**Hand-over after the visit to a co-location operator**

Many of their servers, switches and storage units have one mains cord, though every rack has two feeds, A and B. They need a 1U rack power distribution unit that takes both feeds, passes on the preferred one and transfers by itself when it fails. We expect 3,000 a year.

**Power**
- 200 to 240 V, 50/60 Hz, 16 A continuous in room air up to 40 °C.
- Two C20 inlets; eight C13 and two C19 outlets, each switched remotely.
- Their equipment rides through 20 ms, counted from the moment a feed leaves its limits.
- Outlets stay on if the controls restart or fail.
- At most 20 W of its own heat; no fan or filter to service.

**Rack**
- EIA-310, 19-inch: front 482.6 mm wide, M6 holes 465.1 mm apart, 44.45 mm of height, 450 mm between the posts.
- At most 370 mm behind the post face, cord support included, and at most 4 kg: one person fits it.
- It hangs from the front posts alone. Some sites have two-post racks, where it is held near mid-depth, or with its outlets to the front.

**Cords**
- They must not work loose. The support takes 100 N downward in all.
- Plugs up to 55 mm long draw straight out with the support in place.

**Front**
- Status of both feeds and the output readable from the aisle.
- A local display with keys, a network port, three RJ45 service ports and USB-A.
- The network and display electronics fail or age first. A technician must change them from the front in five minutes, loads running, with no live mains in reach.

**Safety**
- IEC 62368-1, indoor, IP20. Exposed metal earthed through at most 0.1 ohm. The pins of an unplugged inlet must be dead.

We are an ordinary rack-equipment maker: sheet-metal, machining and finishing shops, moulders, pressworkers, die casters, extruders, board assemblers, label printers and component distributors are all within reach.

**Design reasoning**

## What hangs on two front posts

The worst mechanical case is the full cord load on a unit held only at the front. The cords are tied 88 mm behind the rear panel, 324 mm behind the front.

- Cords: 100 N × 0.324 m = 32.4 Nm.
- Weight: 3.45 kg × 9.81 × 0.118 m = 4.0 Nm, taken at mid-depth.
- Each ear takes half of 36.4 Nm, about 18.2 Nm.

The electrical worst case is 16 A without a break at 40 °C, in a closed case with no fan.

## Fitting twelve connectors and two breakers across 1U

The rear panel is 430.4 mm wide. With the long sides of the C13s and C20s horizontal, the flanges need 8 × 35 + 2 × 36.5 + 2 × 35.5 + 2 × 13.3 = 451 mm. I turn these connectors on their sides. The same row then takes 368 mm, and the C13s stand at 27 mm pitch.

The case is 433 × 236 × 43.65 mm. From front to back it holds the management electronics, the transfer board, the outlet board and the connectors. Between the outlet board and the outlets' tabs, 35 mm remains for wires.

## Choices that shaped the unit

| Question | Chosen | Rejected, and why |
|---|---|---|
| Switching between feeds | Relays | Semiconductor switches: about 1.2 V × 16 A × 2 poles = 38 W, against 20 W allowed |
| Case sheet | 1.0 mm steel | 1.5 mm: floor and cover alone add 0.8 kg, giving 4.25 kg |
| Replaceable electronics | Module hooked at its left end, two screws at its right | Built into the case: a change stops the loads. Straight-in module screwed at both ends: two more screws and about 8 mm more width |
| Neutral and earth to the C13s | Two slotted busbars | Sixteen separate wires in the 35 mm wire space |

## Never joining two live feeds

Each feed's line passes a thermal breaker. Two guard relays follow, for line and neutral, which only that feed's own supply can hold shut. Two changeover relays then pick A at rest or B when pulled. An unplugged inlet therefore lies behind open contacts in both poles. The breakers are rated 20 A to leave room for derating in warm air. Whether they hold 16 A has to be worked out from their maker's curve and the temperature inside the case.

If the old feed still delivers current, its guards open first and the changeover moves after the arc is out. This order costs time: I estimate 11 ms from a dead feed, but up to 24 ms from a faulty one that still feeds the load. I keep the order, because an arc across the changeover could join the feeds. Instead, the relays and their coil drive must become at least 4 ms faster; which ones manage it, and what heat they add, has to be worked out and timed on a faulty feed.

Ten more relays switch the outlets' lines. They are closed at rest, so a dead controller leaves the outlets on.

## Carrying 16 A past eight outlets

Each busbar is 1.2 × 6 mm copper, threaded on the C13s' tabs. The weakest section is at the 2.2 mm wire eye: (6 − 2.2) × 1.2 = 4.56 mm², so 16 A gives 3.5 A/mm².

The slots lie off-centre. The tab rows are 7 mm apart, and centred slots would leave 1 mm between the bars. With their wide edges facing apart, the gap is 3 mm.

## Changing the module with the loads on

A tongue on the module's shell passes through a notch in a steel cradle and hooks behind the front wall. The module swings in and presses flat lands onto five spring pins, which need no guiding. Two captive M3 screws hold the right end. To remove it, the technician undoes them, swings the module out 20° and draws the tongue free.

The cradle closes the bay. Its connector window is 28 × 9 mm, too low for a 12 mm test finger.

## Ears for three mounting positions

The case sides carry two identical groups of tapped holes, 114 mm apart. An ear can move back by that distance or turn round to face the rear. It is symmetrical about mid-height, so one shape serves both sides.

The lower rack screw pulls with 18.2 Nm / 37.7 mm = 480 N, 13 mm out from the ear's side plate. The ears are 3 mm thick. If half the ear's height resists, that gives 480 × 13 / (21.8 × 3² / 6) = about 190 N/mm². They are of S355MC, which holds at least 355 N/mm²; DC01 may yield from 140 N/mm² and could bend permanently under the full cord load. A 2.5 mm ear would save about 0.05 kg on the pair, but see about 285 N/mm².

## Holding cords without trapping plugs

The tray's floor runs 79 mm back to a 14 mm step. A 55 mm plug clear of its outlet ends 58 mm from the panel, so it can then be lifted out. Cords rest on the shelf above the step, with two tie slots each.

The step also stiffens the tray. Across 383 mm, 100 N at the middle gives 9,575 Nmm. A flat 1 mm sheet 95 mm deep would reach 605 N/mm² and yield. With the step, and 10 mm of shelf left at a tie slot, the figure is about 9,575 / (10 × 13) = 74 N/mm².

The tray's feet are too weak. Each side takes 100 × 88 / 2 = 4,400 Nmm, so its upper screw, 29 mm above the foot's lower edge, pulls with 152 N, 5.5 mm out from the tray's side. If half the foot's height resists, that gives 152 × 5.5 / (16.5 × 1² / 6) = about 300 N/mm², and DC01 may yield from 140. The feet need thicker or stronger steel before release.

## Pieces and how they are made

| Piece | Material | Process and what it asks |
|---|---|---|
| Base, cover, rear panel, tray | DC01, 1.0 mm | Turret punched, powder coated, all but the flat cover folded; one bend radius, reliefs, drawn collars for threads, masked earth points |
| Module cradle | DC01, 1.0 mm | Punched, folded, zinc plated |
| Module faceplate | DC01, 1.5 mm | Punched, tumbled, powder coated; deep enough for countersunk heads |
| Rack ears, 6,000 a year | S355MC, 3 mm | Progressive die, powder coated; one shape for both sides |
| Busbars, 6,000 a year | Copper, 1.2 mm | Pierced and blanked from strip, tin plated |
| Lamp overlay, insulating sheet | PC film; PC V0 | Steel-rule die |
| Display cushion | Foam | Steel-rule die |
| Module overlay | PC film | Laser; its webs go down to 1.3 mm |
| Shell, display frame, keys | PC-ABS V0 | Moulded; draft, even walls, rounded roots |
| Four boards | FR4 | Etched and assembled; 2 oz copper on the two power boards |

Inlets, outlets, breakers, jacks, display, switches, module contacts, current transformer and fasteners are bought.

## Order of assembly

1. Press standoffs and earth studs into masked holes in the coated base.
2. Fit the lamp board, its overlay, the cradle, the insulating sheet and both power boards.
3. Separately, snap the connectors and breakers into the rear panel and solder on the busbars.
4. Fit the rear panel, bond the earths and push on the wires.
5. Fit the cover, ears, tray and external earth screw.
6. Hook in the finished module and drive its two screws.

## Check against the brief

| Target | Verdict |
|---|---|
| 1U, 19-inch | Met: 482.6 mm over the ears, 43.65 mm high, 439 mm between the posts |
| 370 mm behind the post face | Met: 330 mm |
| 4 kg | To be tested: about 3.45 kg before the relays and other small parts on the boards |
| Inlets, outlets, status, display, keys and ports | Met: all fitted; five lamps show the feeds and output. Remote switching: open until the outlet relays are in the model and tested |
| 200 to 240 V, 16 A at 40 °C | To be tested |
| 20 W, no fan or filter | No fan or filter: met. Heat, estimated at 15 W: to be tested |
| 20 ms transfer | Missed for a faulty feed that still delivers current: up to 24 ms. Dead feed, estimated at 11 ms: to be tested |
| Outlets on through a control fault | To be tested; relays close at rest |
| Mid-depth and reversed mounting | Met: ears move 114 mm or turn round |
| 100 N on the cords | Ears hold by calculation, at about 190 of 355 N/mm². Tray feet: missed by calculation, about 300 against 140 N/mm²; they must be strengthened. Sag at the rear: to be tested |
| Cords stay in | To be tested; two tie slots for each cord |
| 55 mm plugs | Met: 76 mm from the outlet face to the step |
| Module change in five minutes, no live mains in reach | Access met: two screws, closed bay. Time to be tested |
| IEC 62368-1, IP20, 0.1 ohm, dead inlet pins | To be tested |

There are three other weak spots. If a feed fails while the controller is also dead, the changeover waits for that feed's own supply to run down and then takes an estimated 25 to 90 ms more, so loads may drop. Question to the buyer: must the 20 ms hold in this double fault too? If both feeds come on together, the load may start on B and transfer later. Line tabs stand 2.6 mm from the earth busbar, so their wires end in insulated receptacles.

## A late transfer

No faster relays have been chosen for the boards of the model that follows, which are drawn without any relays. Release waits for them.

design.py (build123d, millimetres) builds the pieces and their assembly, and ends with product, the parts list, where each made piece names the folder of its shop programs. Its other words: bodies: what moves as one, the first standing still; joins: how the copies of a body hold; joints: a tree, each at 0 in the pose drawn; after: joints that move first; stops: copies that meet at the end of a range; cables: drawn only; order: each copy with the way it comes from, and how far; show: about six seconds of the product at work; comes_out: pulls right out; yearly: how many are made in a year; spec: the ratings, loads, sizes and flows of such a product; turn: leaves its place by turning; tools: tool points with their payload. Part 1 of 2:

FILE: design.py
"""1U automatic transfer switch PDU: two C20 inlets, ten switched outlets and a plug-in management module."""

from math import cos, radians, sin

from build123d import *


# Case
WIDTH, DEPTH, HEIGHT = 433, 236, 43.65  # rack 19, 1U
MID = HEIGHT / 2
T, R = 1, 1  # sheet, inside bend radius
SIDE, WALL_H = WIDTH / 2, HEIGHT - T
INSIDE = SIDE - T - 0.2  # half width of what stands between the sides
NOTCH, RELIEF = R + T + 0.5, 1.5  # a relief's depth from the outer corner, and its width
FLANGE, SCREW_IN = 12, 7.5
LEDGE_FROM = 75  # the sides' top flanges begin behind the brake's punch
BAY = (58.2, 191.8)
COLLAR_H = {3: 1.1, 4: 1.2}
CLEAR_M3, SINK_HOLE, SINK_M3, STANDOFF_D = 3.4, 3.3, 4.7, 4.2
SIDE_HOLES_Y = [119 + s * d for s in (-1, 1) for d in (9, 33, 81, 105)]
SIDE_HOLES_Z = (MID - 10.6, MID + 10.6)
CORNER_SCREW_Y = 230
FRONT_SCREWS = [(x, SCREW_IN) for x in (-180, -70, 40, 203)]
LEDGE_SCREWS = [(s * (SIDE - SCREW_IN), y) for s in (-1, 1) for y in (98, 176)]
REAR_SCREWS = [(x, DEPTH - SCREW_IN) for x in (-199, -71.5, 71.5, 199)]  # from above and from below
COVER_SCREWS = FRONT_SCREWS + LEDGE_SCREWS + REAR_SCREWS
STUD_D, STUDS = 4, [(x, 160) for x in (140, 162, 184)]
PANEL_STUD, EARTH_SCREW = (-203, 14), (-203, 30)  # (x, z) on the rear panel: its bond inside, the rack's outside
STUD_WASHER, RING_T, RING_L = 0.5, 0.8, 12

# Ears: rack 19, holes 465.1 apart at 6.35, 22.23 and 38.1 in the U
EAR_T, EAR_R, EAR_Y, EAR_END, EAR_CORNER = 3, 2, -2, 123, 2
PANEL_W, RACK_HOLES, RACK_PITCH = 482.6, 465.1, 15.875
EAR_SLOT, EAR_SLOT_X, EAR_HOLE = (11, 7), 232, 6.6
CLEAR_M4, SINK_M4 = 4.5, 7.5
EAR_SCREWS = [(y, z) for y in SIDE_HOLES_Y if y < EAR_END for z in SIDE_HOLES_Z]

# Source lamps, as (x, z) on the front wall
FILM, LED_HOLE, LED_PITCH, POST = 0.25, 3.6, 2.54, 16  # POST: front standoffs
LAMP_X, LAMP_Z, LAMP_PITCH = -4.3, 19.4, (20, 15)
LAMPS = [(i * LAMP_PITCH[0], s * LAMP_PITCH[1] / 2) for i in (-1, 0) for s in (1, -1)] + [(LAMP_PITCH[0], 0)]
LAMP_OVERLAY = (137, 39)
LAMP_OVERLAY_AT = (BAY[0] - 0.4 - LAMP_OVERLAY[0] / 2, WALL_H / 2)
LAMP_BOARD, LAMP_POSTS, LAMP_PLUG = (68, 26), [(-29, 0), (29, 0)], (-8, 0)

# Management module, about the middle of its face, z toward the user
MODULE_X, FACE_W, FACE_H, FACE_T, FACE_CORNER = sum(BAY) / 2, 132.6, 40.6, 1.5, 0.8
KEYS, KEY_D, KEY_HOLE, KEY_TRAVEL = [(-53.8, 6), (-53.8, -11)], 11, 12, 0.25
KEY_PROUD, KEY_SKIRT, KEY_WALL, KEY_FLANGE, STEM_RIM = 0.8, 4, 1.2, 13.4, 4.3
STATE_LED = (-53.8, 15.5)
SCREEN_AT, SCREEN = (-20.1, 0), 29
NETWORK_AT, NETWORK_W, NETWORK_MOUTH = (8.8, 9), 18.3, 1.2
JACKS, JACK_W, JACK_H, JACK_MOUTH = [(28, 9), (28, -9), (46.1, -9)], 13.7, 15.7, -2
USB_AT, USB_SIZE = (42.8, 9), (7.6, 14.4)
PORTS = [(SCREEN_AT, SCREEN, SCREEN), (NETWORK_AT, NETWORK_W, JACK_H), (USB_AT, *USB_SIZE), *[(at, JACK_W, JACK_H) for at in JACKS]]
PORT_PLAY, PRY_NOTCH = 0.35, ((FACE_W / 2, 0), 3, 5.6)
WINDOWS = [(at, w + 2 * PORT_PLAY, h + 2 * PORT_PLAY) for at, w, h in PORTS] + [PRY_NOTCH]
LOCKS, LOCK_HEAD, LOCK_TURNS = [(62, 12.7), (62, -12.7)], 5.5, 7.5
MODULE_POSTS = [(-42.5, 12.3), (-42.5, -12.3), (9, -11)]
BOARD_RESTS, REST_D = [(37.5, 0), (37.5, 14.5)], 5
SHELL_X, SHELL_W, SHELL_DEPTH, SHELL_WALL, DRAFT = -4.2, 120.8, 22.5, 1.5, 0.6
LUG, LUG_DEPTH, ROOT = (6.4, 9), 5.5, 0.4  # ROOT: inside corners of the mouldings
TONGUE_X, TONGUE_W, TONGUE_T, TONGUE_PAD = -70, 20, 1.8, 0.3  # it hooks the left end behind the front wall
HINGE, SWING, WAY_OUT = (BAY[0], FACE_T - TONGUE_PAD, MID), 20, 70  # the right end swings out, then the tongue is drawn free
DISPLAY, FRAME_WALL, FRAME_PEGS = (32, 33.6, 2.4), 1.2, [(-16, 14), (16, -14)]
CUSHION, CUSHION_SET = (26, 22, 3), 2  # foam behind the display, free and as squeezed
FRAME_FLOOR = POST - FACE_T - DISPLAY[2] - CUSHION_SET
FLEX_Y, FLEX_SLOT, FLEX_PLUG, PEG_HOLE = -13.5, (12, 2), (SCREEN_AT[0], 13), 1.6

# Boards and their terminals
PCB, PCB_HOLE, PCB_CORNER, FLOOR_POST = 1.6, 3.2, 2, 8
PCB_TOP = FLOOR_POST + PCB
MODULE_BOARD = (116.4, 36.8)
PLUG_AT, PLUG_SIZE, PLUG_PLAY = (-22.5, PCB_TOP + 3 - MID), (26, 7, FACE_T + SHELL_DEPTH - POST - PCB), 1
TRANSFER_AT, TRANSFER_BOARD = (11, 28), (384, 82)  # the middle of its front edge
TRANSFER_POSTS = [(s * x, y) for s in (-1, 1) for x, y in ((186, 6), (70, 18), (186, 77), (70, 77))]
SOCKET_AT = (MODULE_X + PLUG_AT[0] - TRANSFER_AT[0], 3.8)
LINE_TAB, NEUTRAL_TAB, SENSE_TAB = (91, 48), (133, 48), (131, 73)  # source B's; A's lie mirrored
OUTPUT_TABS = [(-36, 41.8), (17, 40)]  # line, neutral
LAMP_HEADER, CHAIN_HEADER = (-30, 5), (44, 5)
OUTLET_AT, OUTLET_BOARD = (-29, 114), (314, 57)
OUTLET_POSTS = [(x, y) for x in (-126, -42, 42, 150) for y in (5, 51)]
RELAYS_X, LOAD_Y = [-140 + 28 * i for i in range(10)], 51
FEED_AT, CT_AT, OUTLET_HEADER = (134, 48), (134, 8), (84, 6)
SHEET_T, SHEET_HOLE, SHEET_FROM = 0.5, 6, 50
FLOOR_POSTS = [(at[0] + x, at[1] + y) for at, posts in ((TRANSFER_AT, TRANSFER_POSTS), (OUTLET_AT, OUTLET_POSTS)) for x, y in posts]

# Leads of the soldered parts, as (x, y, hole)
LED_PINS = [(s * LED_PITCH / 2, 0, 0.8) for s in (-1, 1)]
SWITCH_PINS = [(s * 3.25, t * 2.25, 1) for t in (1, -1) for s in (-1, 1)]
JACK_PINS = [(-2.85 - 2.54 * (i % 2), 1.27 * (i - 3.5), 0.9) for i in range(8)]
JACK_PEGS = [(3.5, s * 5.7, 2.4) for s in (-1, 1)]
NETWORK_PINS = JACK_PINS + [(7, y, 0.9) for y in (-4.5, -2, 2, 4.5)] + [(0, s * 7, 1.3) for s in (-1, 1)]
USB_PINS = [(-1.3, y, 0.9) for y in (-3.5, -1, 1, 3.5)] + [(1.3, s * 6.3, 1.5) for s in (-1, 1)]
PLUG_PINS = [(5.08 * i, 0, 1) for i in range(-2, 3)]
CT_PINS = [(s * 7.6, 0, 1.2) for s in (-1, 1)]
CT_BORE_Z = 12.5

# Cradle round the module
PLAY = 0.3
CRADLE_X = [MODULE_X + SHELL_X - SHELL_W / 2 - PLAY - T, BAY[1] + 1.7]  # outer faces
CRADLE_Y, CRADLE_FRONT, CRADLE_Z = FACE_T + SHELL_DEPTH + PLAY + T, 1.8, (T + NOTCH, WALL_H - T - PLAY)
SEAT_Y, SEAT_END = FACE_T + LUG_DEPTH, MODULE_X + LOCKS[0][0] - 3.6
TONGUE_NOTCH = (FACE_T + TONGUE_T + PLAY, TONGUE_W + PLAY)  # its bottom, and its height
FOOT_Y, BACK_FOOT_X = (12.5, CRADLE_Y - NOTCH), (CRADLE_X[0] + 15, CRADLE_X[1] - 15)
CRADLE_SCREWS = [(CRADLE_X[0] - 7, sum(FOOT_Y) / 2), (CRADLE_X[1] + 7, sum(FOOT_Y) / 2), (80, CRADLE_Y + 7), (160, CRADLE_Y + 7)]

# Rear: IEC 60320 faces, breakers, busbars and cord tray
C13_X = [-166 + 27 * i for i in range(8)]
C19_X, C20_X, BREAKERS_X = [55.5, 93], [126, 184], [147.5, 162.5]
OUTLETS_X = C13_X + C19_X
C13_CUT, C19_CUT, C20_CUT, BREAKER_CUT = (24.8, 32.5), (34.5, 27), (25, 33), (11.3, 22)
CUT_OUTS = [(C13_X, C13_CUT), (C19_X, C19_CUT), (C20_X, C20_CUT), (BREAKERS_X, BREAKER_CUT)]
C13_PINS = [(-2, -7), (2, 0), (-2, 7)]  # line, earth, neutral, seen from outside; with earth upward, an outlet's line is on the right
C19_PINS = [(6.5, -4), (0, 4), (-6.5, -4)]
C20_PINS = [(-4, 6.5), (4, 0), (-4, -6.5)]
BREAKER_PINS, BREAKER_DEPTH = [(0, 6), (0, -6)], 32  # line, load
BODY_DEPTH, TAB_W, TAB_T, TAB_L, SNAP_GRIP = 22, 6.3, 0.8, 8, 1.2  # the snaps take the sheet with its paint
REAR_X, END_FLANGE, END_Z = SIDE - T - 0.3, 8, (T + NOTCH, WALL_H - NOTCH)
END_TAB, END_TAB_Z = 13, (MID - 6, MID + 6)  # it takes the corner screw, between the sides' collars
REAR_TOP_X, REAR_BOTTOM_X = SIDE - FLANGE - 0.5, REAR_X - NOTCH
BAR_T, BAR_EDGES, BAR_SLOT, BAR_EYE, BAR_CORNER = 1.2, (-2, 4), (7.6, 1), 2.2, 1  # edges: from the line of the slots
BAR_Y, BAR_ENDS = DEPTH - BODY_DEPTH - TAB_L / 2, (C13_X[0] - 12, C13_X[-1] + 12)
BAR_EYES = [(BAR_ENDS[0] + 3, sum(BAR_EDGES) / 2), (BAR_ENDS[1] - 3, sum(BAR_EDGES) / 2)]
TRAY_MID, TRAY_X, TRAY_DEPTH, TRAY_Z, TRAY_H, TRAY_FOOT = 10.5, 191.5, 80, 1, 38, 10.3  # deep enough to draw a plug of 55 straight out
SHELF_H, SHELF_W = 14, 16  # the step that stiffens the tray and bears the cords
TRAY_HOLES = [(s * (TRAY_X + 5.5), z) for s in (-1, 1) for z in (10, 35)]
TRAY_SCREWS = [(TRAY_MID + x, z) for x, z in TRAY_HOLES]
TRAY_WASHER = 0.4  # its teeth bite through the paint and earth the tray
TIE_SLOT, TIE_Y = (2.5, 6), TRAY_DEPTH + SHELF_W / 2
TIES_X = [x - TRAY_MID + s * 5 for x in OUTLETS_X + C20_X for s in (-1, 1)]

UP, DOWN, LOW = (Align.CENTER, Align.CENTER, Align.MIN), (Align.CENTER, Align.CENTER, Align.MAX), (Align.CENTER, Align.MIN)


def strip(*points, t=T, r=R):
    """The section of a bent sheet, by the corners of its middle line."""
    with BuildSketch() as section:
        with BuildLine():
            FilletPolyline(*points, radius=r + t / 2)
        trace(line_width=t)
    return section.sketch


def fold(plane, span, *points):
    """Adds a bent sheet whose section lies in the plane, between two offsets from it."""
    section = strip(*points)
    add(extrude(plane.offset(min(span)) * section, abs(span[1] - span[0]), dir=plane.z_dir, mode=Mode.PRIVATE))


def block(xs, ys, zs, mode=Mode.ADD):
    with Locations((sum(xs) / 2, sum(ys) / 2, sum(zs) / 2)):
        Box(*[abs(b - a) for a, b in (xs, ys, zs)], mode=mode)


def facing(points, way):
    return [Location(Plane(origin=point, z_dir=way)) for point in points]


def collars(points, way, d=3):
    """Drawn and tapped collars that rise from the sheet's face."""
    with Locations(*facing(points, way)):
        Cylinder((d + T) / 2, COLLAR_H[d], align=UP)
        Cylinder(d / 2, 2 * COLLAR_H[d], mode=Mode.SUBTRACT)


def countersinks(points, way, hole=SINK_HOLE, sink=SINK_M3, t=T):
    with Locations(*facing(points, way)):
        CounterSinkHole(hole / 2, sink / 2, depth=t, counter_sink_angle=90)


def holes(points, way, d, t=T):
    with Locations(*facing(points, way)):
        Cylinder(d / 2, t, align=DOWN, mode=Mode.SUBTRACT)


def level(z):
    """The largest flat face at this height."""
    return faces().filter_by(Plane.XY).filter_by_position(Axis.Z, z - 0.01, z + 0.01).sort_by(SortBy.AREA)[-1]


def leads(pins, length=3):
    for x, y, hole in pins:
        with Locations((x, y)):
            Cylinder(hole / 2 - 0.15, length, align=DOWN)


def pins_at(places, pins):
    return [(a + x, b + y, hole) for a, b in places for x, y, hole in pins]


# Sheet steel

def make_base():
    x, low, top = SIDE - T / 2, T / 2, WALL_H - T / 2
    with BuildPart() as base:
        fold(Plane.XZ, (0, -DEPTH), (-x, WALL_H), (-x, low), (x, low), (x, WALL_H))
        block((-SIDE, SIDE), (LEDGE_FROM - RELIEF, DEPTH), (WALL_H - NOTCH, WALL_H), Mode.SUBTRACT)
        block((-SIDE, SIDE), (0, NOTCH), (0, NOTCH), Mode.SUBTRACT)
        for s in (-1, 1):
            fold(Plane.XZ, (-LEDGE_FROM, -DEPTH), (s * x, MID), (s * x, top), (s * (SIDE - FLANGE), top))
        for span in ((-INSIDE, BAY[0]), (BAY[1], INSIDE)):
            fold(Plane.YZ, span, (NOTCH, low), (low, low), (low, top), (FLANGE, top))
        block((BAY[0] + RELIEF, BAY[1] - RELIEF), (0, NOTCH), (0, T))  # the bay's sill
        for s in (-1, 1):
            block((s * (SIDE - NOTCH), s * SIDE), (0, NOTCH), (0, NOTCH), Mode.SUBTRACT)
            collars([(s * (SIDE - T), y, z) for y in SIDE_HOLES_Y for z in SIDE_HOLES_Z], (-s, 0, 0), 4)
            countersinks([(s * SIDE, CORNER_SCREW_Y, MID)], (s, 0, 0))
        collars([(x, y, WALL_H - T) for x, y in FRONT_SCREWS + LEDGE_SCREWS], (0, 0, -1))
        countersinks([(x, y, 0) for x, y in REAR_SCREWS + CRADLE_SCREWS], (0, 0, -1))
        holes([(x, y, T) for x, y in FLOOR_POSTS], (0, 0, 1), STANDOFF_D)
        holes([(x, y, T) for x, y in STUDS], (0, 0, 1), STUD_D)
        holes([(LAMP_X + x, 0, LAMP_Z + z) for x, z in LAMPS], (0, -1, 0), LED_HOLE)
        holes([(LAMP_X + x, 0, LAMP_Z + z) for x, z in LAMP_POSTS], (0, -1, 0), STANDOFF_D)
    return base.part


def make_cover():
    with BuildPart() as cover:
        block((-SIDE, SIDE), (0, DEPTH), (0, T))
        countersinks([(x, y, T) for x, y in COVER_SCREWS], (0, 0, 1))
    return cover.part


def make_rear_panel():
    x, y = REAR_X - T / 2, -T / 2
    with BuildPart() as panel:
        for span, depth in ((END_Z, END_FLANGE), (END_TAB_Z, END_TAB)):
            fold(Plane.XY, span, (-x, -depth), (-x, y), (x, y), (x, -depth))
        for half, z in ((REAR_BOTTOM_X, 1.5 * T), (REAR_TOP_X, WALL_H - T / 2)):
            fold(Plane.YZ, (-half, half), (y, MID), (y, z), (-FLANGE, z))
        with BuildSketch(Plane.XZ):
            for places, cut in CUT_OUTS:
                with Locations(*[(x, MID) for x in places]):
                    Rectangle(*cut)
            with Locations(PANEL_STUD):
                Circle(STUD_D / 2)
        extrude(amount=T, mode=Mode.SUBTRACT)
        collars([(x, -T, z) for x, z in TRAY_SCREWS], (0, -1, 0))
        collars([(EARTH_SCREW[0], -T, EARTH_SCREW[1])], (0, -1, 0), 4)
        collars([(x, y - DEPTH, 2 * T) for x, y in REAR_SCREWS], (0, 0, 1))
        collars([(x, y - DEPTH, WALL_H - T) for x, y in REAR_SCREWS], (0, 0, -1))
        for s in (-1, 1):
            collars([(s * (REAR_X - T), CORNER_SCREW_Y - DEPTH, MID)], (-s, 0, 0))
    return panel.part


def make_rack_ear():
    """The right one, about its outer corner; turned over, it is the left one."""
    with BuildPart() as ear:
        with BuildSketch():
            add(strip((EAR_T / 2, EAR_END - EAR_Y), (EAR_T / 2, EAR_T / 2), (PANEL_W / 2 - SIDE, EAR_T / 2), t=EAR_T, r=EAR_R))
        extrude(amount=MID, both=True)
        fillet(ear.edges().filter_by(Axis.Y).group_by(Axis.X)[-1], EAR_CORNER)
        fillet(ear.edges().filter_by(Axis.X).group_by(Axis.Y)[-1], EAR_T / 2)
        with BuildSketch(Plane.XZ):
            with Locations((EAR_SLOT_X - SIDE, RACK_PITCH), (EAR_SLOT_X - SIDE, -RACK_PITCH)):
                SlotOverall(*EAR_SLOT)
            with Locations((RACK_HOLES / 2 - SIDE, 0)):
                Circle(EAR_HOLE / 2)
        extrude(amount=-EAR_T, mode=Mode.SUBTRACT)
        countersinks([(EAR_T, y - EAR_Y, z - MID) for y, z in EAR_SCREWS], (1, 0, 0), CLEAR_M4, SINK_M4, EAR_T)
    return ear.part


def make_module_cradle():
    left, right, back, foot = CRADLE_X[0] + T / 2, CRADLE_X[1] - T / 2, CRADLE_Y - T / 2, 1.5 * T
    with BuildPart() as cradle:
        fold(Plane.XY, CRADLE_Z, (left, CRADLE_FRONT), (left, back), (right, back), (right, SEAT_Y + T / 2), (SEAT_END, SEAT_Y + T / 2))
        for x, end in ((left, CRADLE_X[0] - FLANGE), (right, CRADLE_X[1] + FLANGE)):
            fold(Plane.XZ, (-FOOT_Y[0], -FOOT_Y[1]), (x, MID), (x, foot), (end, foot))
        fold(Plane.YZ, BACK_FOOT_X, (back, MID), (back, foot), (CRADLE_Y + FLANGE, foot))
        with Locations((MODULE_X + PLUG_AT[0], back, MID + PLUG_AT[1])):
            Box(PLUG_SIZE[0] + 2 * PLUG_PLAY, T, PLUG_SIZE[1] + 2 * PLUG_PLAY, mode=Mode.SUBTRACT)
        with Locations((left, 0, MID)):
            Box(T, 2 * TONGUE_NOTCH[0], TONGUE_NOTCH[1], mode=Mode.SUBTRACT)
        collars([(x, y, 2 * T) for x, y in CRADLE_SCREWS], (0, 0, 1))
        collars([(MODULE_X + x, SEAT_Y + T, MID + z) for x, z in LOCKS], (0, 1, 0))
    return cradle.part


def make_cord_tray():
    x, low = TRAY_X - T / 2, TRAY_Z + T / 2
    top, step, shelf = TRAY_Z + TRAY_H, TRAY_DEPTH - T / 2, TRAY_Z + SHELF_H - T / 2
    with BuildPart() as tray:
        fold(Plane.XZ, (-NOTCH, NOTCH - TRAY_DEPTH), (-x, top), (-x, low), (x, low), (x, top))
        fold(Plane.YZ, (NOTCH - TRAY_X, TRAY_X - NOTCH), (TRAY_DEPTH / 2, low), (step, low), (step, shelf), (TRAY_DEPTH - T + SHELF_W, shelf))
        for s in (-1, 1):
            fold(Plane.XY, (TRAY_Z + 2 * NOTCH, top), (s * x, TRAY_DEPTH / 2), (s * x, T / 2), (s * (TRAY_X - T + TRAY_FOOT), T / 2))
        with Locations(*[(x, TIE_Y, shelf) for x in TIES_X]):
            Box(*TIE_SLOT, T, mode=Mode.SUBTRACT)
        holes([(x, 0, z) for x, z in TRAY_HOLES], (0, -1, 0), CLEAR_M3)
    return tray.part


def module_face():
    with BuildSketch() as face:
        Rectangle(FACE_W, FACE_H)
        for at, w, h in WINDOWS:
            with Locations(at):
                Rectangle(w, h, mode=Mode.SUBTRACT)
        with Locations(*KEYS):
            Circle(KEY_HOLE / 2, mode=Mode.SUBTRACT)
        with Locations(STATE_LED):
            Circle(LED_HOLE / 2, mode=Mode.SUBTRACT)
    return face.sketch


def make_module_faceplate():
    with BuildPart() as plate:
        extrude(module_face(), -FACE_T)
        holes(MODULE_POSTS, (0, 0, 1), STANDOFF_D, FACE_T)
        countersinks(LOCKS, (0, 0, 1), CLEAR_M3, LOCK_HEAD, FACE_T)
    return plate.part


def make_busbar():
    """A strip that is threaded on the eight C13s' tabs, with an eye at each end for a wire."""
    with BuildPart() as bar:
        with BuildSketch():
            with Locations((sum(BAR_ENDS) / 2, sum(BAR_EDGES) / 2)):
                RectangleRounded(BAR_ENDS[1] - BAR_ENDS[0], BAR_EDGES[1] - BAR_EDGES[0], BAR_CORNER)
            with Locations(*[(x, 0) for x in C13_X]):
                SlotOverall(*BAR_SLOT, mode=Mode.SUBTRACT)
            with Locations(*BAR_EYES):
                Circle(BAR_EYE / 2, mode=Mode.SUBTRACT)
        extrude(amount=BAR_T / 2, both=True)
    return bar.part

# Film and mouldings

def make_module_overlay():
    with BuildPart() as overlay:
        extrude(module_face(), FILM)
        holes([(x, y, FILM) for x, y in LOCKS], (0, 0, 1), LOCK_HEAD + 0.5, FILM)
    return overlay.part

def make_lamp_overlay():
    with BuildPart() as overlay:
        with BuildSketch():
            with Locations((LAMP_OVERLAY_AT[0] - LAMP_X, LAMP_OVERLAY_AT[1] - LAMP_Z)):
                RectangleRounded(*LAMP_OVERLAY, FACE_CORNER)
            with Locations(*LAMPS):
                Circle(LED_HOLE / 2, mode=Mode.SUBTRACT)
        extrude(amount=FILM)
    return overlay.part


def sheet_outline():
    """It lies under the mains copper of both power boards."""
    left, right = [OUTLET_AT[0] + s * (OUTLET_BOARD[0] / 2 + 1) for s in (-1, 1)]
    far, step, back = TRANSFER_AT[0] + TRANSFER_BOARD[0] / 2 + 1, OUTLET_AT[1], OUTLET_AT[1] + OUTLET_BOARD[1] + 5
    return [(left, SHEET_FROM), (far, SHEET_FROM), (far, step), (right, step), (right, back), (left, back)]


def make_insulating_sheet():
    with BuildPart() as sheet:
        with BuildSketch():
            Polygon(*sheet_outline(), align=None)
            fillet(vertices(), PCB_CORNER)
            with Locations(*FLOOR_POSTS):
                Circle(SHEET_HOLE / 2, mode=Mode.SUBTRACT)
        extrude(amount=SHEET_T)
    return sheet.part


def make_display_cushion():
    with BuildPart() as cushion:
        with BuildSketch():
            RectangleRounded(*CUSHION[:2], PCB_CORNER)
        extrude(amount=CUSHION[2])
    return cushion.part


def make_module_shell():
    """A tub behind the faceplate, which lies in the cradle; z = 0 is its rim."""
    floor, board, wall = SHELL_WALL - SHELL_DEPTH, FACE_T - POST - PCB, SHELL_X + SHELL_W / 2
    with BuildPart() as shell:
        with BuildSketch():
            with Locations((SHELL_X, 0)):
                RectangleRounded(SHELL_W, FACE_H, 2 * SHELL_WALL)
        extrude(amount=-SHELL_DEPTH, taper=DRAFT)
        fillet(level(-SHELL_DEPTH).edges(), SHELL_WALL + ROOT)
        with BuildSketch():
            with Locations((SHELL_X, 0)):
                RectangleRounded(SHELL_W - 2 * SHELL_WALL, FACE_H - 2 * SHELL_WALL, SHELL_WALL)
        extrude(amount=floor, taper=DRAFT, mode=Mode.SUBTRACT)
        with Locations(*[(x, y, board) for x, y in MODULE_POSTS]):  # sunk seats for the screws
            Cone(5, 4.9, board - floor, align=DOWN)
            with Locations((0, 0, -SHELL_WALL)):
                Cone(3.5, 3.4, board - floor, align=DOWN, mode=Mode.SUBTRACT)
            Cylinder(CLEAR_M3 / 2, SHELL_WALL, align=DOWN, mode=Mode.SUBTRACT)
        with Locations(*[(x, y, board) for x, y in BOARD_RESTS]):  # cored posts bear the board behind the jacks
            Cone(REST_D / 2 + 0.1, REST_D / 2, board - floor, align=DOWN)
            with Locations((0, 0, -SHELL_WALL)):
                Cone(1.1, 1, board - floor, align=DOWN, mode=Mode.SUBTRACT)
        fillet(level(floor).edges(), ROOT)
        with Locations((*PLUG_AT, floor)):
            Box(PLUG_SIZE[0] + 2 * PLUG_PLAY, PLUG_SIZE[1] + 2 * PLUG_PLAY, SHELL_WALL, align=DOWN, mode=Mode.SUBTRACT)
        with Locations(*[(x, y, -SHELL_DEPTH) for x, y in KEYS]):  # pads pass a push on the keys to the cradle
            Cone(2.9, 3, PLAY, align=DOWN)
        root, edge, half = SHELL_X - SHELL_W / 2 + 1, BAY[0] - MODULE_X, TONGUE_W / 2
        with BuildSketch():  # the tongue tapers into the cradle's notch, and its pad bears on the back of the front wall
            Polygon((root, half), (edge, half), (TONGUE_X, half - 2), (TONGUE_X, 2 - half), (edge, -half), (root, -half), align=None)
        extrude(amount=-TONGUE_T, taper=DRAFT)
        block((TONGUE_X + 0.5, edge), (3 - half, half - 3), (0, TONGUE_PAD))
        for x, y in LOCKS:  # ribbed lugs, tapped M3, which keep the waisted screws captive
            block((wall - 1, x), (y - 3, y + 3), (-SHELL_WALL, 0))
            with BuildSketch():
                with Locations((wall + 1.6, y - 3.4), (wall + 1.6, y + 3.4)):
                    Rectangle(5.2, SHELL_WALL)
            extrude(amount=ROOT - LUG_DEPTH, taper=DRAFT)
            with BuildSketch():
                with Locations((x, y)):
                    RectangleRounded(*LUG, 1)
            extrude(amount=-LUG_DEPTH, taper=DRAFT)
            with Locations((x, y)):
                Cylinder(1.5, SHELL_WALL, align=DOWN, mode=Mode.SUBTRACT)
            with Locations((x, y, -SHELL_WALL)):
                Cone(1.8, 1.7, LUG_DEPTH - SHELL_WALL, align=DOWN, mode=Mode.SUBTRACT)
    return shell.part


def make_display_frame():
    """A tray for the display, on two legs that stand on the board."""
    w, h = DISPLAY[0] + 0.4, DISPLAY[1] + 0.4
    top, under = POST - FACE_T - PLAY, FRAME_FLOOR - FRAME_WALL
    with BuildPart() as frame:
        with BuildSketch(Plane.XY.offset(under)):
            RectangleRounded(w + 2 * FRAME_WALL, h + 2 * FRAME_WALL, FRAME_WALL)
        extrude(amount=top - under, taper=DRAFT)
        with BuildSketch(Plane.XY.offset(top)):
            Rectangle(w, h)
        extrude(amount=FRAME_FLOOR - top, taper=DRAFT, mode=Mode.SUBTRACT)
        with BuildSketch(Plane.XY.offset(under)):
            with Locations(*[(x, 0) for x, _ in FRAME_PEGS]):
                Rectangle(1.7, h)
        extrude(amount=-under, taper=DRAFT)
        fillet(level(under).inner_wires().edges(), ROOT)
        with Locations((0, FLEX_Y, under)):
            Box(*FLEX_SLOT, FRAME_WALL, align=UP, mode=Mode.SUBTRACT)
        with Locations(*FRAME_PEGS):
            Cylinder(0.7, 2, align=DOWN)
    return frame.part


def make_key():
    """Four crush ribs grip the switch's square head, and a flange keeps it behind the faceplate; z = 0 lies on the stem's shoulder."""
    top, wall = POST + KEY_PROUD - STEM_RIM, KEY_WALL
    with BuildPart() as key:
        with Locations((0, 0, top)):
            Cone(KEY_D / 2 + 0.05, KEY_D / 2, KEY_SKIRT, align=DOWN)
        fillet(key.faces().sort_by(Axis.Z)[-1].edges(), 0.5)
        with Locations((0, 0, top - KEY_SKIRT)):
            Cone(KEY_FLANGE / 2, KEY_FLANGE / 2 - 0.02, wall, align=UP)
        with Locations((0, 0, top - wall)):
            Cone(KEY_D / 2 - wall + 0.05, KEY_D / 2 - wall, KEY_SKIRT - wall, align=DOWN, mode=Mode.SUBTRACT)
        Cone(2.35, 2.45, top - wall, align=UP)
        fillet(level(top - wall).edges(), ROOT)
        with BuildSketch():
            Rectangle(2.6, 2.6)
            with PolarLocations(1.56, 4):
                Circle(0.4, mode=Mode.SUBTRACT)
        extrude(amount=3.2, mode=Mode.SUBTRACT)
        with BuildSketch(Plane.XY.offset(3.2)):
            Rectangle(2.3, 2.3)
        extrude(amount=top - wall - 3.2, taper=DRAFT, mode=Mode.SUBTRACT)
    return key.part


# Bare boards

def bare_board(size, middle, posts, pins):
    with BuildPart() as board:
        with BuildSketch():
            with Locations(middle):
                RectangleRounded(*size, PCB_CORNER)
            for x, y, d in [(x, y, PCB_HOLE) for x, y in posts] + pins:
                with Locations((x, y)):
                    Circle(d / 2, mode=Mode.SUBTRACT)
        extrude(amount=PCB)
    return board.part


def make_transfer_board():
    return bare_board(TRANSFER_BOARD, (0, TRANSFER_BOARD[1] / 2), TRANSFER_POSTS, pins_at([SOCKET_AT], PLUG_PINS))


def make_outlet_board():
    return bare_board(OUTLET_BOARD, (0, OUTLET_BOARD[1] / 2), OUTLET_POSTS, pins_at([CT_AT], CT_PINS))


def make_lamp_board():
    return bare_board(LAMP_BOARD, (0, 0), LAMP_POSTS, pins_at(LAMPS, LED_PINS))


def make_module_board():
    pins = (pins_at(KEYS, SWITCH_PINS) + pins_at([STATE_LED], LED_PINS) + pins_at(JACKS, JACK_PINS + JACK_PEGS) + pins_at([NETWORK_AT], NETWORK_PINS + JACK_PEGS)
            + pins_at([USB_AT], USB_PINS) + pins_at([PLUG_AT], PLUG_PINS) + pins_at([SCREEN_AT], [(x, y, PEG_HOLE) for x, y in FRAME_PEGS]))
    return bare_board(MODULE_BOARD, (SHELL_X, 0), MODULE_POSTS, pins)


# Bought: mains connectors. z = 0 is the panel's outside, the cord comes from +z

def snap_in(cut, pins, depth=BODY_DEPTH):
    """A flanged body with its tabs, and snaps that spring out behind the panel."""
    y = cut[1] / 2
    with BuildPart() as body:
        Box(cut[0] + 2, cut[1] + 2.5, 2, align=UP)
        Box(cut[0] - 0.3, cut[1] - 0.3, depth, align=DOWN)
        with BuildSketch(Plane.YZ):
            Polygon((y - 0.3, -SNAP_GRIP), (y - 0.3, -SNAP_GRIP - 6), (y + 0.6, -SNAP_GRIP), align=None)
            mirror(about=Plane.YZ)
        extrude(amount=4, both=True)
        with Locations(*[(x, y, -depth) for x, y in pins]):
            Box(TAB_W, TAB_T, TAB_L, align=DOWN)
    return body.part


def c13_shape(more):
    w, h, corner = 7.9 + more, 11.5 + more, 4.5 + more / 2
    return Polygon((-w, h), (-w, -h), (w - corner, -h), (w, corner - h), (w, h - corner), (w - corner, h), align=None, mode=Mode.PRIVATE)


def outlet(cut, recess, boss, pins, slot):
    with BuildPart() as socket:
        add(snap_in(cut, pins))
        extrude(Pos(0, 0, 2) * (recess - boss), 18, dir=(0, 0, -1), mode=Mode.SUBTRACT)
        extrude(Pos(0, 0, 2) * boss, 1, dir=(0, 0, 1))
        with Locations(*[(x, y, 3) for x, y in pins]):
            Box(*slot, 19, align=DOWN, mode=Mode.SUBTRACT)
    return socket.part


def make_c13_outlet():  # IEC 60320 C13, on its side
    return outlet(C13_CUT, c13_shape(3.3), c13_shape(0), C13_PINS, (4.6, 2.4))


def make_c19_outlet():  # IEC 60320 C19
    return outlet(C19_CUT, RectangleRounded(32.8, 24.8, 5), RectangleRounded(28, 20, 3), C19_PINS, (6.6, 2.4))


def make_c20_inlet():  # IEC 60320 C20, on its side
    with BuildPart() as inlet:
        add(snap_in(C20_CUT, C20_PINS))
        with BuildSketch(Plane.XY.offset(2)):
            RectangleRounded(21, 29, 3)
        extrude(amount=-20, mode=Mode.SUBTRACT)
        for (x, y), length in zip(C20_PINS, (15, 18, 15)):
            with Locations((x, y, -18)):
                Box(2, 6, length, align=UP)
    return inlet.part


def make_breaker():
    with BuildPart() as breaker:
        add(snap_in(BREAKER_CUT, BREAKER_PINS, BREAKER_DEPTH))
        Cylinder(3.5, 6, align=UP)  # the reset button
    return breaker.part


# Bought: parts on the boards. z = 0 is the board's face

def rj45_mouth(x, top):
    """RJ45 jack: mouth 11.9 x 6.8, latch slots 6.3 and 4.06 toward +x, catch 2.4 behind the face."""
    block((x - 3.4, x + 3.4), (-5.95, 5.95), (top - 8.8, top), Mode.SUBTRACT)
    block((x - 3.4, x + 5), (-3.15, 3.15), (top - 11.2, top), Mode.SUBTRACT)
    block((x, x + 7), (-2.03, 2.03), (top - 2.4, top), Mode.SUBTRACT)
    block((x, x + 7), (-3.15, 3.15), (top - 11.2, top - 2.4), Mode.SUBTRACT)


def make_modular_jack():
    with BuildPart() as jack:
        Box(JACK_W, JACK_H, POST + FILM, align=UP)
        Box(JACK_W + 1.6, JACK_H, POST - FACE_T - 0.2, align=UP)  # its shoulders stop just short of the faceplate, and bear on it when a lead is pulled
        rj45_mouth(JACK_MOUTH, POST + FILM)
        leads(JACK_PINS + JACK_PEGS)
    return jack.part


def make_network_jack():
    with BuildPart() as jack:
        Box(NETWORK_W, JACK_H, POST + FILM, align=UP)
        rj45_mouth(NETWORK_MOUTH, POST + FILM)
        for s in (-1, 1):
            block((5.6, 8.6), (s * 4.2, s * 7.2), (POST + FILM - 2, POST + FILM), Mode.SUBTRACT)
        leads(NETWORK_PINS + JACK_PEGS)
    return jack.part


def make_jack_lamp():
    with BuildPart() as lamp:
        Box(3, 3, 2, align=DOWN)
    return lamp.part


def make_usb_socket():  # USB type A: mouth 12.5 x 5.1
    with BuildPart() as usb:
        Box(5.8, 13.2, POST, align=UP)
        with Locations((0, 0, POST)):
            Box(USB_SIZE[0], 11, 0.5, align=DOWN)  # flared lips
            Box(3.6, USB_SIZE[1], 0.5, align=DOWN)
            Box(5.1, 12.5, 9, align=DOWN, mode=Mode.SUBTRACT)
        block((-1.9, -0.1), (-5.55, 5.55), (0, POST - 0.6))
        leads(USB_PINS)
    return usb.part


def make_led():
    with BuildPart() as led:
        Cylinder(1.5, POST + FILM + 0.6, align=UP)
        fillet(led.faces().sort_by(Axis.Z)[-1].edges(), 1.2)
        Cylinder(2, POST - 4, align=UP)  # spacer
        leads(LED_PINS)
    return led.part


def make_display():
    with BuildPart() as display:
        Box(*DISPLAY, align=DOWN)
        Box(SCREEN, SCREEN, FACE_T, align=UP)
    return display.part


def make_switch_body():
    with BuildPart() as body:
        Box(6, 6, 3.5, align=UP)
        for x, y, _ in SWITCH_PINS:
            block((0.8 * x, x + (0.35 if x > 0 else -0.35)), (y - 0.35, y + 0.35), (0, 1.3))
        with Locations((0, 0, 3.5)):
            Cylinder(1.85, 1.3, align=DOWN, mode=Mode.SUBTRACT)
        leads(SWITCH_PINS, 3.5)
    return body.part


def make_switch_stem():
    with BuildPart() as stem:
        with Locations((0, 0, STEM_RIM)):
            Cylinder(1.75, 2.1 - KEY_TRAVEL, align=DOWN)
            Box(2.4, 2.4, 3, align=UP)
    return stem.part


def make_module_plug():  # five flat lands, flush with the shell's back
    with BuildPart() as plug:
        Box(*PLUG_SIZE[:2], PLUG_SIZE[2] - 0.2, align=UP)
        with Locations(*[(x, y) for x, y, _ in PLUG_PINS]):
            Box(4.4, 5, PLUG_SIZE[2], align=UP)
        leads(PLUG_PINS)
    return plug.part


def make_module_socket():  # five spring pins toward -y, pressed in 1.2 of their 2.4; the outer two are earth, pressed in 1.8, and make first
    nose = FACE_T + SHELL_DEPTH - TRANSFER_AT[1] - SOCKET_AT[1]
    with BuildPart() as socket:
        block((-PLUG_SIZE[0] / 2, PLUG_SIZE[0] / 2), (nose + 3, 2), (0, 6))
        with Locations(*facing([(x, nose, 3) for x, _, _ in PLUG_PINS], (0, 1, 0))):
            Cone(0.3, 0.65, 0.35, align=UP)
            with Locations((0, 0, 0.35)):
                Cylinder(0.65, 3, align=UP)
            with Locations((0, 0, 1.5)):
                Cylinder(1.2, 3, align=UP)
        leads(PLUG_PINS)
    return socket.part


def make_current_transformer():
    with BuildPart() as ring:
        with BuildSketch(Plane.XZ):
            Rectangle(24, CT_BORE_Z, align=LOW)
            with Locations((0, CT_BORE_Z)):
                Circle(12)
                Circle(4.75, mode=Mode.SUBTRACT)
        extrude(amount=5.5, both=True)
        leads(CT_PINS)
    return ring.part


# Bought: fasteners

def cross_recess(top, span, depth):
    with BuildSketch(Plane.XZ, Plane.YZ) as slots:
        Polygon((-span / 2, top), (-span / 8, top - depth), (span / 8, top - depth), (span / 2, top), align=None)
    for slot in slots.sketch.faces():
        extrude(slot, span / 10, both=True, mode=Mode.SUBTRACT)


def countersunk_screw(d, head, length, waist=None):
    with BuildPart() as screw:
        Cylinder(d / 2, length, align=DOWN)
        chamfer(screw.faces().sort_by(Axis.Z)[0].edges(), 0.3)
        Cone(d / 2, head / 2, (head - d) / 2, align=DOWN)
        if waist:
            with BuildSketch(Plane.XY.offset(-waist[0])):
                Circle(d)
                Circle(1.1, mode=Mode.SUBTRACT)
            extrude(amount=waist[0] - waist[1], mode=Mode.SUBTRACT)
        cross_recess(0, 0.6 * head, 1 if waist else 0.45 * d)
    return screw.part


def make_case_screw():
    return countersunk_screw(3, SINK_M3, 5)


def make_ear_screw():
    return countersunk_screw(4, SINK_M4, 6)


def make_module_screw():
    return countersunk_screw(3, LOCK_HEAD, 10, (FACE_T - 0.1, SEAT_Y - 0.1))


def pan_screw(length, d=3, head=5.6, high=2.4):
    with BuildPart() as screw:
        Cylinder(head / 2, high, align=UP)
        fillet(screw.faces().sort_by(Axis.Z)[-1].edges(), high / 2)
        Cylinder(d / 2, length, align=DOWN)
        cross_recess(high, d, 1.6)
    return screw.part


def make_pan_screw():
    return pan_screw(6)


def make_shell_screw():
    return pan_screw(8)


def make_earth_screw():
    return pan_screw(6, 4, 8, 3.1)


def ring(outer, bore, height):
    with BuildPart() as part:
        Cylinder(outer / 2, height, align=UP)
        Cylinder(bore / 2, height, align=UP, mode=Mode.SUBTRACT)
    return part.part


# The clinched parts' heads lie flush in the sheet and are left out

def make_floor_standoff():
    return ring(STANDOFF_D, 3, FLOOR_POST)


def make_front_standoff():
    return ring(STANDOFF_D, 3, POST)


def make_earth_stud():
    with BuildPart() as stud:
        Cylinder(STUD_D / 2, 10, align=UP)
        chamfer(stud.faces().sort_by(Axis.Z)[-1].edges(), 0.45)
    return stud.part


def toothed_washer(outer, bore, height):
    with BuildPart() as washer:
        add(ring(outer, bore, height))
        with PolarLocations(outer / 2, 8):
            Box((outer - bore) / 2, outer / 8, 2 * height, mode=Mode.SUBTRACT)
    return washer.part


def make_toothed_washer():
    return toothed_washer(8, 4.3, STUD_WASHER)


def make_tray_washer():
    return toothed_washer(6, 3.2, TRAY_WASHER)


def make_earth_lug():  # DIN 46234, 4 - 2.5
    with BuildPart() as lug:
        add(ring(8, 4.3, RING_T))
        block((-2, 2), (3, 8), (0, RING_T))
        with BuildSketch(Plane.XZ.offset(-RING_L)):
            with Locations((0, 2)):
                Circle(2.1)
                Circle(1.2, mode=Mode.SUBTRACT)
        extrude(amount=5)
    return lug.part


def make_earth_nut():
    with BuildPart() as nut:
        with BuildSketch():
            RegularPolygon(3.5, 6, major_radius=False)
            Circle(STUD_D / 2, mode=Mode.SUBTRACT)
        extrude(amount=3.2)
    return nut.part


def module_at(x=0, y=0, z=0):
    return Pos(MODULE_X + x, -z, MID + y) * Rot(90, 0, 0)


def lamps_at(x=0, y=0, z=0):
    return Pos(LAMP_X + x, -z, LAMP_Z + y) * Rot(90, 0, 0)


def rear_at(x, z=MID, out=0):
    return Location(Plane((x, DEPTH + out, z), x_dir=(-1, 0, 0), z_dir=(0, 1, 0)))


def tab(x, pin, depth=BODY_DEPTH):
    """The tip of a tab on the inlet, outlet or breaker at x."""
    return x - pin[0], DEPTH - depth - TAB_L, MID + pin[1]


STUD_SEATS = [Pos(x, y) for x, y in STUDS] + [Location(Plane((PANEL_STUD[0], DEPTH, PANEL_STUD[1]), x_dir=(0, 0, -1), z_dir=(0, -1, 0)))]
BAR_SEATS = [Pos(-x, BAR_Y, MID + z) * Rot(turn, 0, 0) for (x, z), turn in zip(C13_PINS[1:], (-90, 90))]  # earth, neutral: their wide edges face apart

if __name__ == "__main__":
    over = Rot(180, 0, 0)
    ear, busbar, key, led, jack, jack_lamp = make_rack_ear(), make_busbar(), make_key(), make_led(), make_modular_jack(), make_jack_lamp()
    c13, c19, c20, switch, stem = make_c13_outlet(), make_c19_outlet(), make_c20_inlet(), make_switch_body(), make_switch_stem()
    case_screw, ear_screw, module_screw, pan, shell_screw = make_case_screw(), make_ear_screw(), make_module_screw(), make_pan_screw(), make_shell_screw()
    breaker, floor_standoff, front_standoff = make_breaker(), make_floor_standoff(), make_front_standoff()
    stud, washer, lug, nut, tray_washer = make_earth_stud(), make_toothed_washer(), make_earth_lug(), make_earth_nut(), make_tray_washer()
    assembly = Compound(children=[
        Pos(0, 0, 0) * make_base(),  # Base-1
        Pos(0, 0, WALL_H) * make_cover(),  # Cover-1
        Pos(0, DEPTH, 0) * make_rear_panel(),  # Rear panel-1
        Pos(-SIDE, EAR_Y, MID) * Rot(0, 180, 0) * ear,  # Rack ear-1
        Pos(SIDE, EAR_Y, MID) * ear,  # Rack ear-2
        Pos(0, 0, 0) * make_module_cradle(),  # Module cradle-1
        Pos(TRAY_MID, DEPTH, 0) * make_cord_tray(),  # Cord tray-1
        Pos(0, 0, T) * make_insulating_sheet(),  # Insulating sheet-1

        Pos(*TRANSFER_AT, FLOOR_POST) * make_transfer_board(),  # Transfer board-1
        Pos(*TRANSFER_AT, PCB_TOP) * Pos(*SOCKET_AT) * make_module_socket(),  # Module socket-1

        Pos(*OUTLET_AT, FLOOR_POST) * make_outlet_board(),  # Outlet board-1
        Pos(*OUTLET_AT, PCB_TOP) * Pos(*CT_AT) * make_current_transformer(),  # Current transformer-1
        lamps_at() * make_lamp_overlay(),  # Lamp overlay-1
        lamps_at(z=-POST - PCB) * make_lamp_board(),  # Lamp board-1
        *[lamps_at(x, y, -POST) * led for x, y in LAMPS],  # Source LED
        *[rear_at(x) * c13 for x in C13_X],  # C13 outlet
        *[rear_at(x) * c19 for x in C19_X],  # C19 outlet
        *[rear_at(x) * c20 for x in C20_X],  # C20 inlet
        *[rear_at(x) * breaker for x in BREAKERS_X],  # Breaker
        *[seat * busbar for seat in BAR_SEATS],  # Busbar
        module_at() * make_module_faceplate(),  # Module faceplate-1
        module_at() * make_module_overlay(),  # Module overlay-1
        module_at(z=-FACE_T) * make_module_shell(),  # Module shell-1
        module_at(z=-POST - PCB) * make_module_board(),  # Module board-1
        module_at(*SCREEN_AT, -POST) * make_display_frame(),  # Display frame-1
        module_at(*SCREEN_AT, FRAME_FLOOR - POST) * make_display_cushion(),  # Display cushion-1
        module_at(*SCREEN_AT, -FACE_T) * make_display(),  # Display-1
        module_at(*STATE_LED, -POST) * led,  # Condition LED-1
        module_at(*NETWORK_AT, -POST) * make_network_jack(),  # Network jack-1
        module_at(*NETWORK_AT, FILM) * Pos(7.1, 5.7) * jack_lamp,  # Traffic lamp-1
        module_at(*NETWORK_AT, FILM) * Pos(7.1, -5.7) * jack_lamp,  # Link lamp-1
        *[module_at(x, y, -POST) * jack for x, y in JACKS],  # Modular jack
        module_at(*USB_AT, -POST) * make_usb_socket(),  # USB socket-1
        module_at(*PLUG_AT, -POST - PCB) * over * make_module_plug(),  # Module plug-1
        *[module_at(x, y, -POST) * switch for x, y in KEYS],  # Switch body
        *[module_at(x, y, -POST) * stem for x, y in KEYS],  # Switch stem
        *[module_at(x, y, STEM_RIM - POST) * key for x, y in KEYS],  # Key
        *[module_at(x, y) * module_screw for x, y in LOCKS],  # Module screw
        *[module_at(x, y, -POST - PCB - SHELL_WALL) * over * shell_screw for x, y in MODULE_POSTS],  # Shell screw
        *[module_at(x, y) * over * front_standoff for x, y in MODULE_POSTS],  # Module standoff
        *[lamps_at(x, y) * over * front_standoff for x, y in LAMP_POSTS],  # Lamp standoff
        *[lamps_at(x, y, -POST - PCB) * over * pan for x, y in LAMP_POSTS],  # Lamp board screw
        *[Pos(x, y) * floor_standoff for x, y in FLOOR_POSTS],  # Floor standoff
        *[Pos(x, y, PCB_TOP) * pan for x, y in FLOOR_POSTS],  # Board screw
        *[seat * stud for seat in STUD_SEATS],  # Earth stud
        *[seat * Pos(0, 0, T) * washer for seat in STUD_SEATS],  # Toothed washer
        *[seat * Pos(0, 0, T + STUD_WASHER) * lug for seat in STUD_SEATS],  # Earth lug
        *[seat * Pos(0, 0, T + STUD_WASHER + RING_T) * nut for seat in STUD_SEATS],  # Earth nut
        rear_at(*EARTH_SCREW) * washer,  # Toothed washer-5
        rear_at(*EARTH_SCREW, STUD_WASHER) * make_earth_screw(),  # Earth screw-1
        *[Pos(x, y, HEIGHT) * case_screw for x, y in COVER_SCREWS],  # Cover screw
        *[Pos(x, y) * over * case_screw for x, y in CRADLE_SCREWS],  # Cradle screw
        *[Pos(x, y) * over * case_screw for x, y in REAR_SCREWS],  # Panel screw
        *[Pos(s * SIDE, CORNER_SCREW_Y, MID) * Rot(0, s * 90, 0) * case_screw for s in (-1, 1)],  # Corner screw
        *[rear_at(x, z, T) * tray_washer for x, z in TRAY_SCREWS],  # Tray washer
        *[rear_at(x, z, T + TRAY_WASHER) * pan for x, z in TRAY_SCREWS],  # Tray screw
        *[Pos(s * (SIDE + EAR_T), y, z) * Rot(0, s * 90, 0) * ear_screw for s in (-1, 1) for y, z in EAR_SCREWS],  # Ear screw
    ])


def copies(name, count):
    return [f"{name}-{i + 1}" for i in range(count)]


def made(folder, material, finish, **more):
    return {"folder": folder, "material": material, "finish": finish, **more}


def unit(name, material, finish, grams, **more):
    return {"bought": name, "material": material, "finish": finish, "grams": grams, **more}


def male(d, pitch, start, end):
    return [{"male": True, "d": d, "pitch": pitch, "from": [0, 0, -start], "to": [0, 0, -end]}]


def wire(colour, *points, d=3):
    """A wire in the case, through (point, direction) pairs."""
    return {"d": d, "finish": colour + " plastic", "through": [["case", list(at), list(way)] for at, way in points]}


def terminal(x, y, side=1):
    """A tab on the transfer board."""
    return TRANSFER_AT[0] + side * x, TRANSFER_AT[1] + y, PCB_TOP + 5


def barrel(stud):
    return tuple((STUD_SEATS[stud] * Pos(0, RING_L, T + STUD_WASHER + 2)).position)


def eye(bar, end):
    return tuple((BAR_SEATS[bar] * Pos(*BAR_EYES[end])).position)


def feed(colour, start, end, z, y):
    """From the rear, forward at this height, across at this y, and down onto a tab."""
    across = [((start[0] - 25, y, z), LEFT), ((end[0] + 25, y, z), LEFT)] if start[0] - end[0] > 100 else []
    return wire(colour, (start, FORE), ((start[0], 150, z), FORE), *across, (end, BELOW))


def inlet_wires(source, side):
    """The load's line passes the breaker; supply and sensing are tapped ahead of it."""
    line, earth, neutral = [tab(C20_X[source], pin) for pin in C20_PINS]
    ahead, behind = [tab(BREAKERS_X[source], pin, BREAKER_DEPTH) for pin in BREAKER_PINS]
    return [wire("brown", (line, FORE), (((line[0] + ahead[0]) / 2, 173, line[2]), LEFT if side > 0 else RIGHT), (ahead, AFT)),
            feed("brown", ahead, terminal(*SENSE_TAB, side), 39, 108), feed("brown", behind, terminal(*LINE_TAB, side), 31, 104),
            feed("blue", neutral, terminal(*NEUTRAL_TAB, side), 35, 100),
            wire("green", (earth, FORE), (((earth[0] + STUDS[source + 1][0]) / 2, 187, 17), FORE), (barrel(source + 1), FORE))]


def links(colour, pole, y, z):
    """Earth (1) or neutral (2), from the second C19 to the first and on to the busbar's eye."""
    first, second = [tab(x, C19_PINS[pole]) for x in C19_X]
    return [wire(colour, (second, FORE), (((first[0] + second[0]) / 2, y, z), LEFT), (first, AFT)),
            wire(colour, (first, FORE), ((first[0] - 13, y, z), LEFT), (eye(pole - 1, 1), AFT))]


FORE, AFT, ABOVE, BELOW, LEFT, RIGHT = (0, -1, 0), (0, 1, 0), (0, 0, 1), (0, 0, -1), (-1, 0, 0), (1, 0, 0)
PAINT, STEEL = "#34353b paint", "steel DC01"
CASE_SCREW = unit("countersunk cross-recess screw M3 x 5, small head 4.7", "steel", "blackened steel", 0.3, threads=male(3, 0.5, 0.85, 5))
NETWORK_JACK = "RJ45 jack, vertical, shielded, 10/100 magnetics, two LEDs"
SWITCH = "tactile switch 6 x 6 x 7.3, through-hole, square head, 1.6 N"
SOLDERED = ["Condition LED-1", "Network jack-1", *copies("Modular jack", 3), "USB socket-1", "Module plug-1", *copies("Switch body", 2)]
OUTLETS = copies("C13 outlet", 8) + copies("C19 outlet", 2)
SNAPPED = OUTLETS + copies("C20 inlet", 2) + copies("Breaker", 2)
OUTWARD = (cos(radians(SWING)), -sin(radians(SWING)), 0)
UNLOCKED = {"upper screw": 360 * LOCK_TURNS, "lower screw": 360 * LOCK_TURNS}

product = {
    "name": "1U automatic transfer switch PDU",
    "yearly": 3000,
    "pieces": {
        "Base": made("base", STEEL, PAINT),
        "Cover": made("cover", STEEL, PAINT),
        "Rear panel": made("rear_panel", STEEL, PAINT),
        "Rack ear": made("rack_ear", "steel S355MC", PAINT),
        "Module cradle": made("module_cradle", STEEL, "zinc steel"),
        "Cord tray": made("cord_tray", STEEL, PAINT),
        "Module faceplate": made("module_faceplate", STEEL, PAINT),
        "Busbar": made("busbar", "copper", "tin"),
        "Module overlay": made("module_overlay", "PC", "#3c3d45 plastic"),
        "Lamp overlay": made("lamp_overlay", "PC", "#333439 plastic"),
        "Insulating sheet": made("insulating_sheet", "PC V0", "black plastic"),
        "Module shell": made("module_shell", "PC-ABS V0", "black plastic"),
        "Display frame": made("display_frame", "PC-ABS V0", "black plastic"),
        "Display cushion": made("display_cushion", "foam", "black foam"),
        "Key": made("key", "PC-ABS V0", "#4a4b53 plastic"),
        "Transfer board": made("transfer_board", "FR4", "green"),
        "Outlet board": made("outlet_board", "FR4", "green"),
        "Lamp board": made("lamp_board", "FR4", "green"),
        "Module board": made("module_board", "FR4", "green"),
        "C13 outlet": unit("IEC 60320 C13 outlet 10 A 250 V, snap-in, 1.2 mm panel, 6.3 mm tabs", "PA6 V0", "black plastic", 12),
        "C19 outlet": unit("IEC 60320 C19 outlet 16 A 250 V, snap-in, 1.2 mm panel, 6.3 mm tabs", "PA6 V0", "black plastic", 20),
        "C20 inlet": unit("IEC 60320 C20 inlet 16 A 250 V, snap-in, 1.2 mm panel, 6.3 mm tabs", "PA6 V0", "black plastic", 18),
        "Breaker": unit("thermal circuit breaker 20 A 250 V, trip-free, push to reset, snap-in, 1.2 mm panel, 6.3 mm tabs", "PA6 V0", "black plastic", 12),
        "Current transformer": unit("current transformer 20 A 1000:1, bore 9.5", "PBT V0", "black plastic", 16),
        "Module socket": unit("right-angle spring-pin connector 1 x 5, 5.08 mm, 3 A, 1 N a pin, stroke 2.4, outer pins make first", "PBT V0", "black plastic", 2),
        "Module plug": unit("target connector for spring pins 1 x 5, 5.08 mm, 3 A, flat gold lands 4.4 x 5", "PBT V0", "black plastic", 2.5),
        "Source LED": unit("LED 3 mm green 2 V 10 mA on a 12 mm spacer", "epoxy", "#8fdc28 plastic", 0.3),
        "Condition LED": unit("LED 3 mm green and red, two leads, 2 V 10 mA on a 12 mm spacer", "epoxy", "#8fdc28 plastic", 0.3),
        "Display": unit("colour TFT LCD 1.54 in 3.3 V 0.15 W, backlit, with cover lens, 8-way flex", "PC", "#07090c plastic", 6),
        "Network jack": unit(NETWORK_JACK, "brass", "nickel", 6, inside="black plastic"),
        "Traffic lamp": unit(NETWORK_JACK, "PC", "#3fdc50 plastic", 0.02),
        "Link lamp": unit(NETWORK_JACK, "PC", "#e8e040 plastic", 0.02),
        "Modular jack": unit("RJ45 jack 8P8C, vertical, with panel stops", "PBT V0", "#1c1c1f plastic", 3),
        "USB socket": unit("USB-A socket, vertical, 1.5 A", "brass", "nickel", 2),
        "Switch body": unit(SWITCH, "pa6", "black plastic", 0.25),
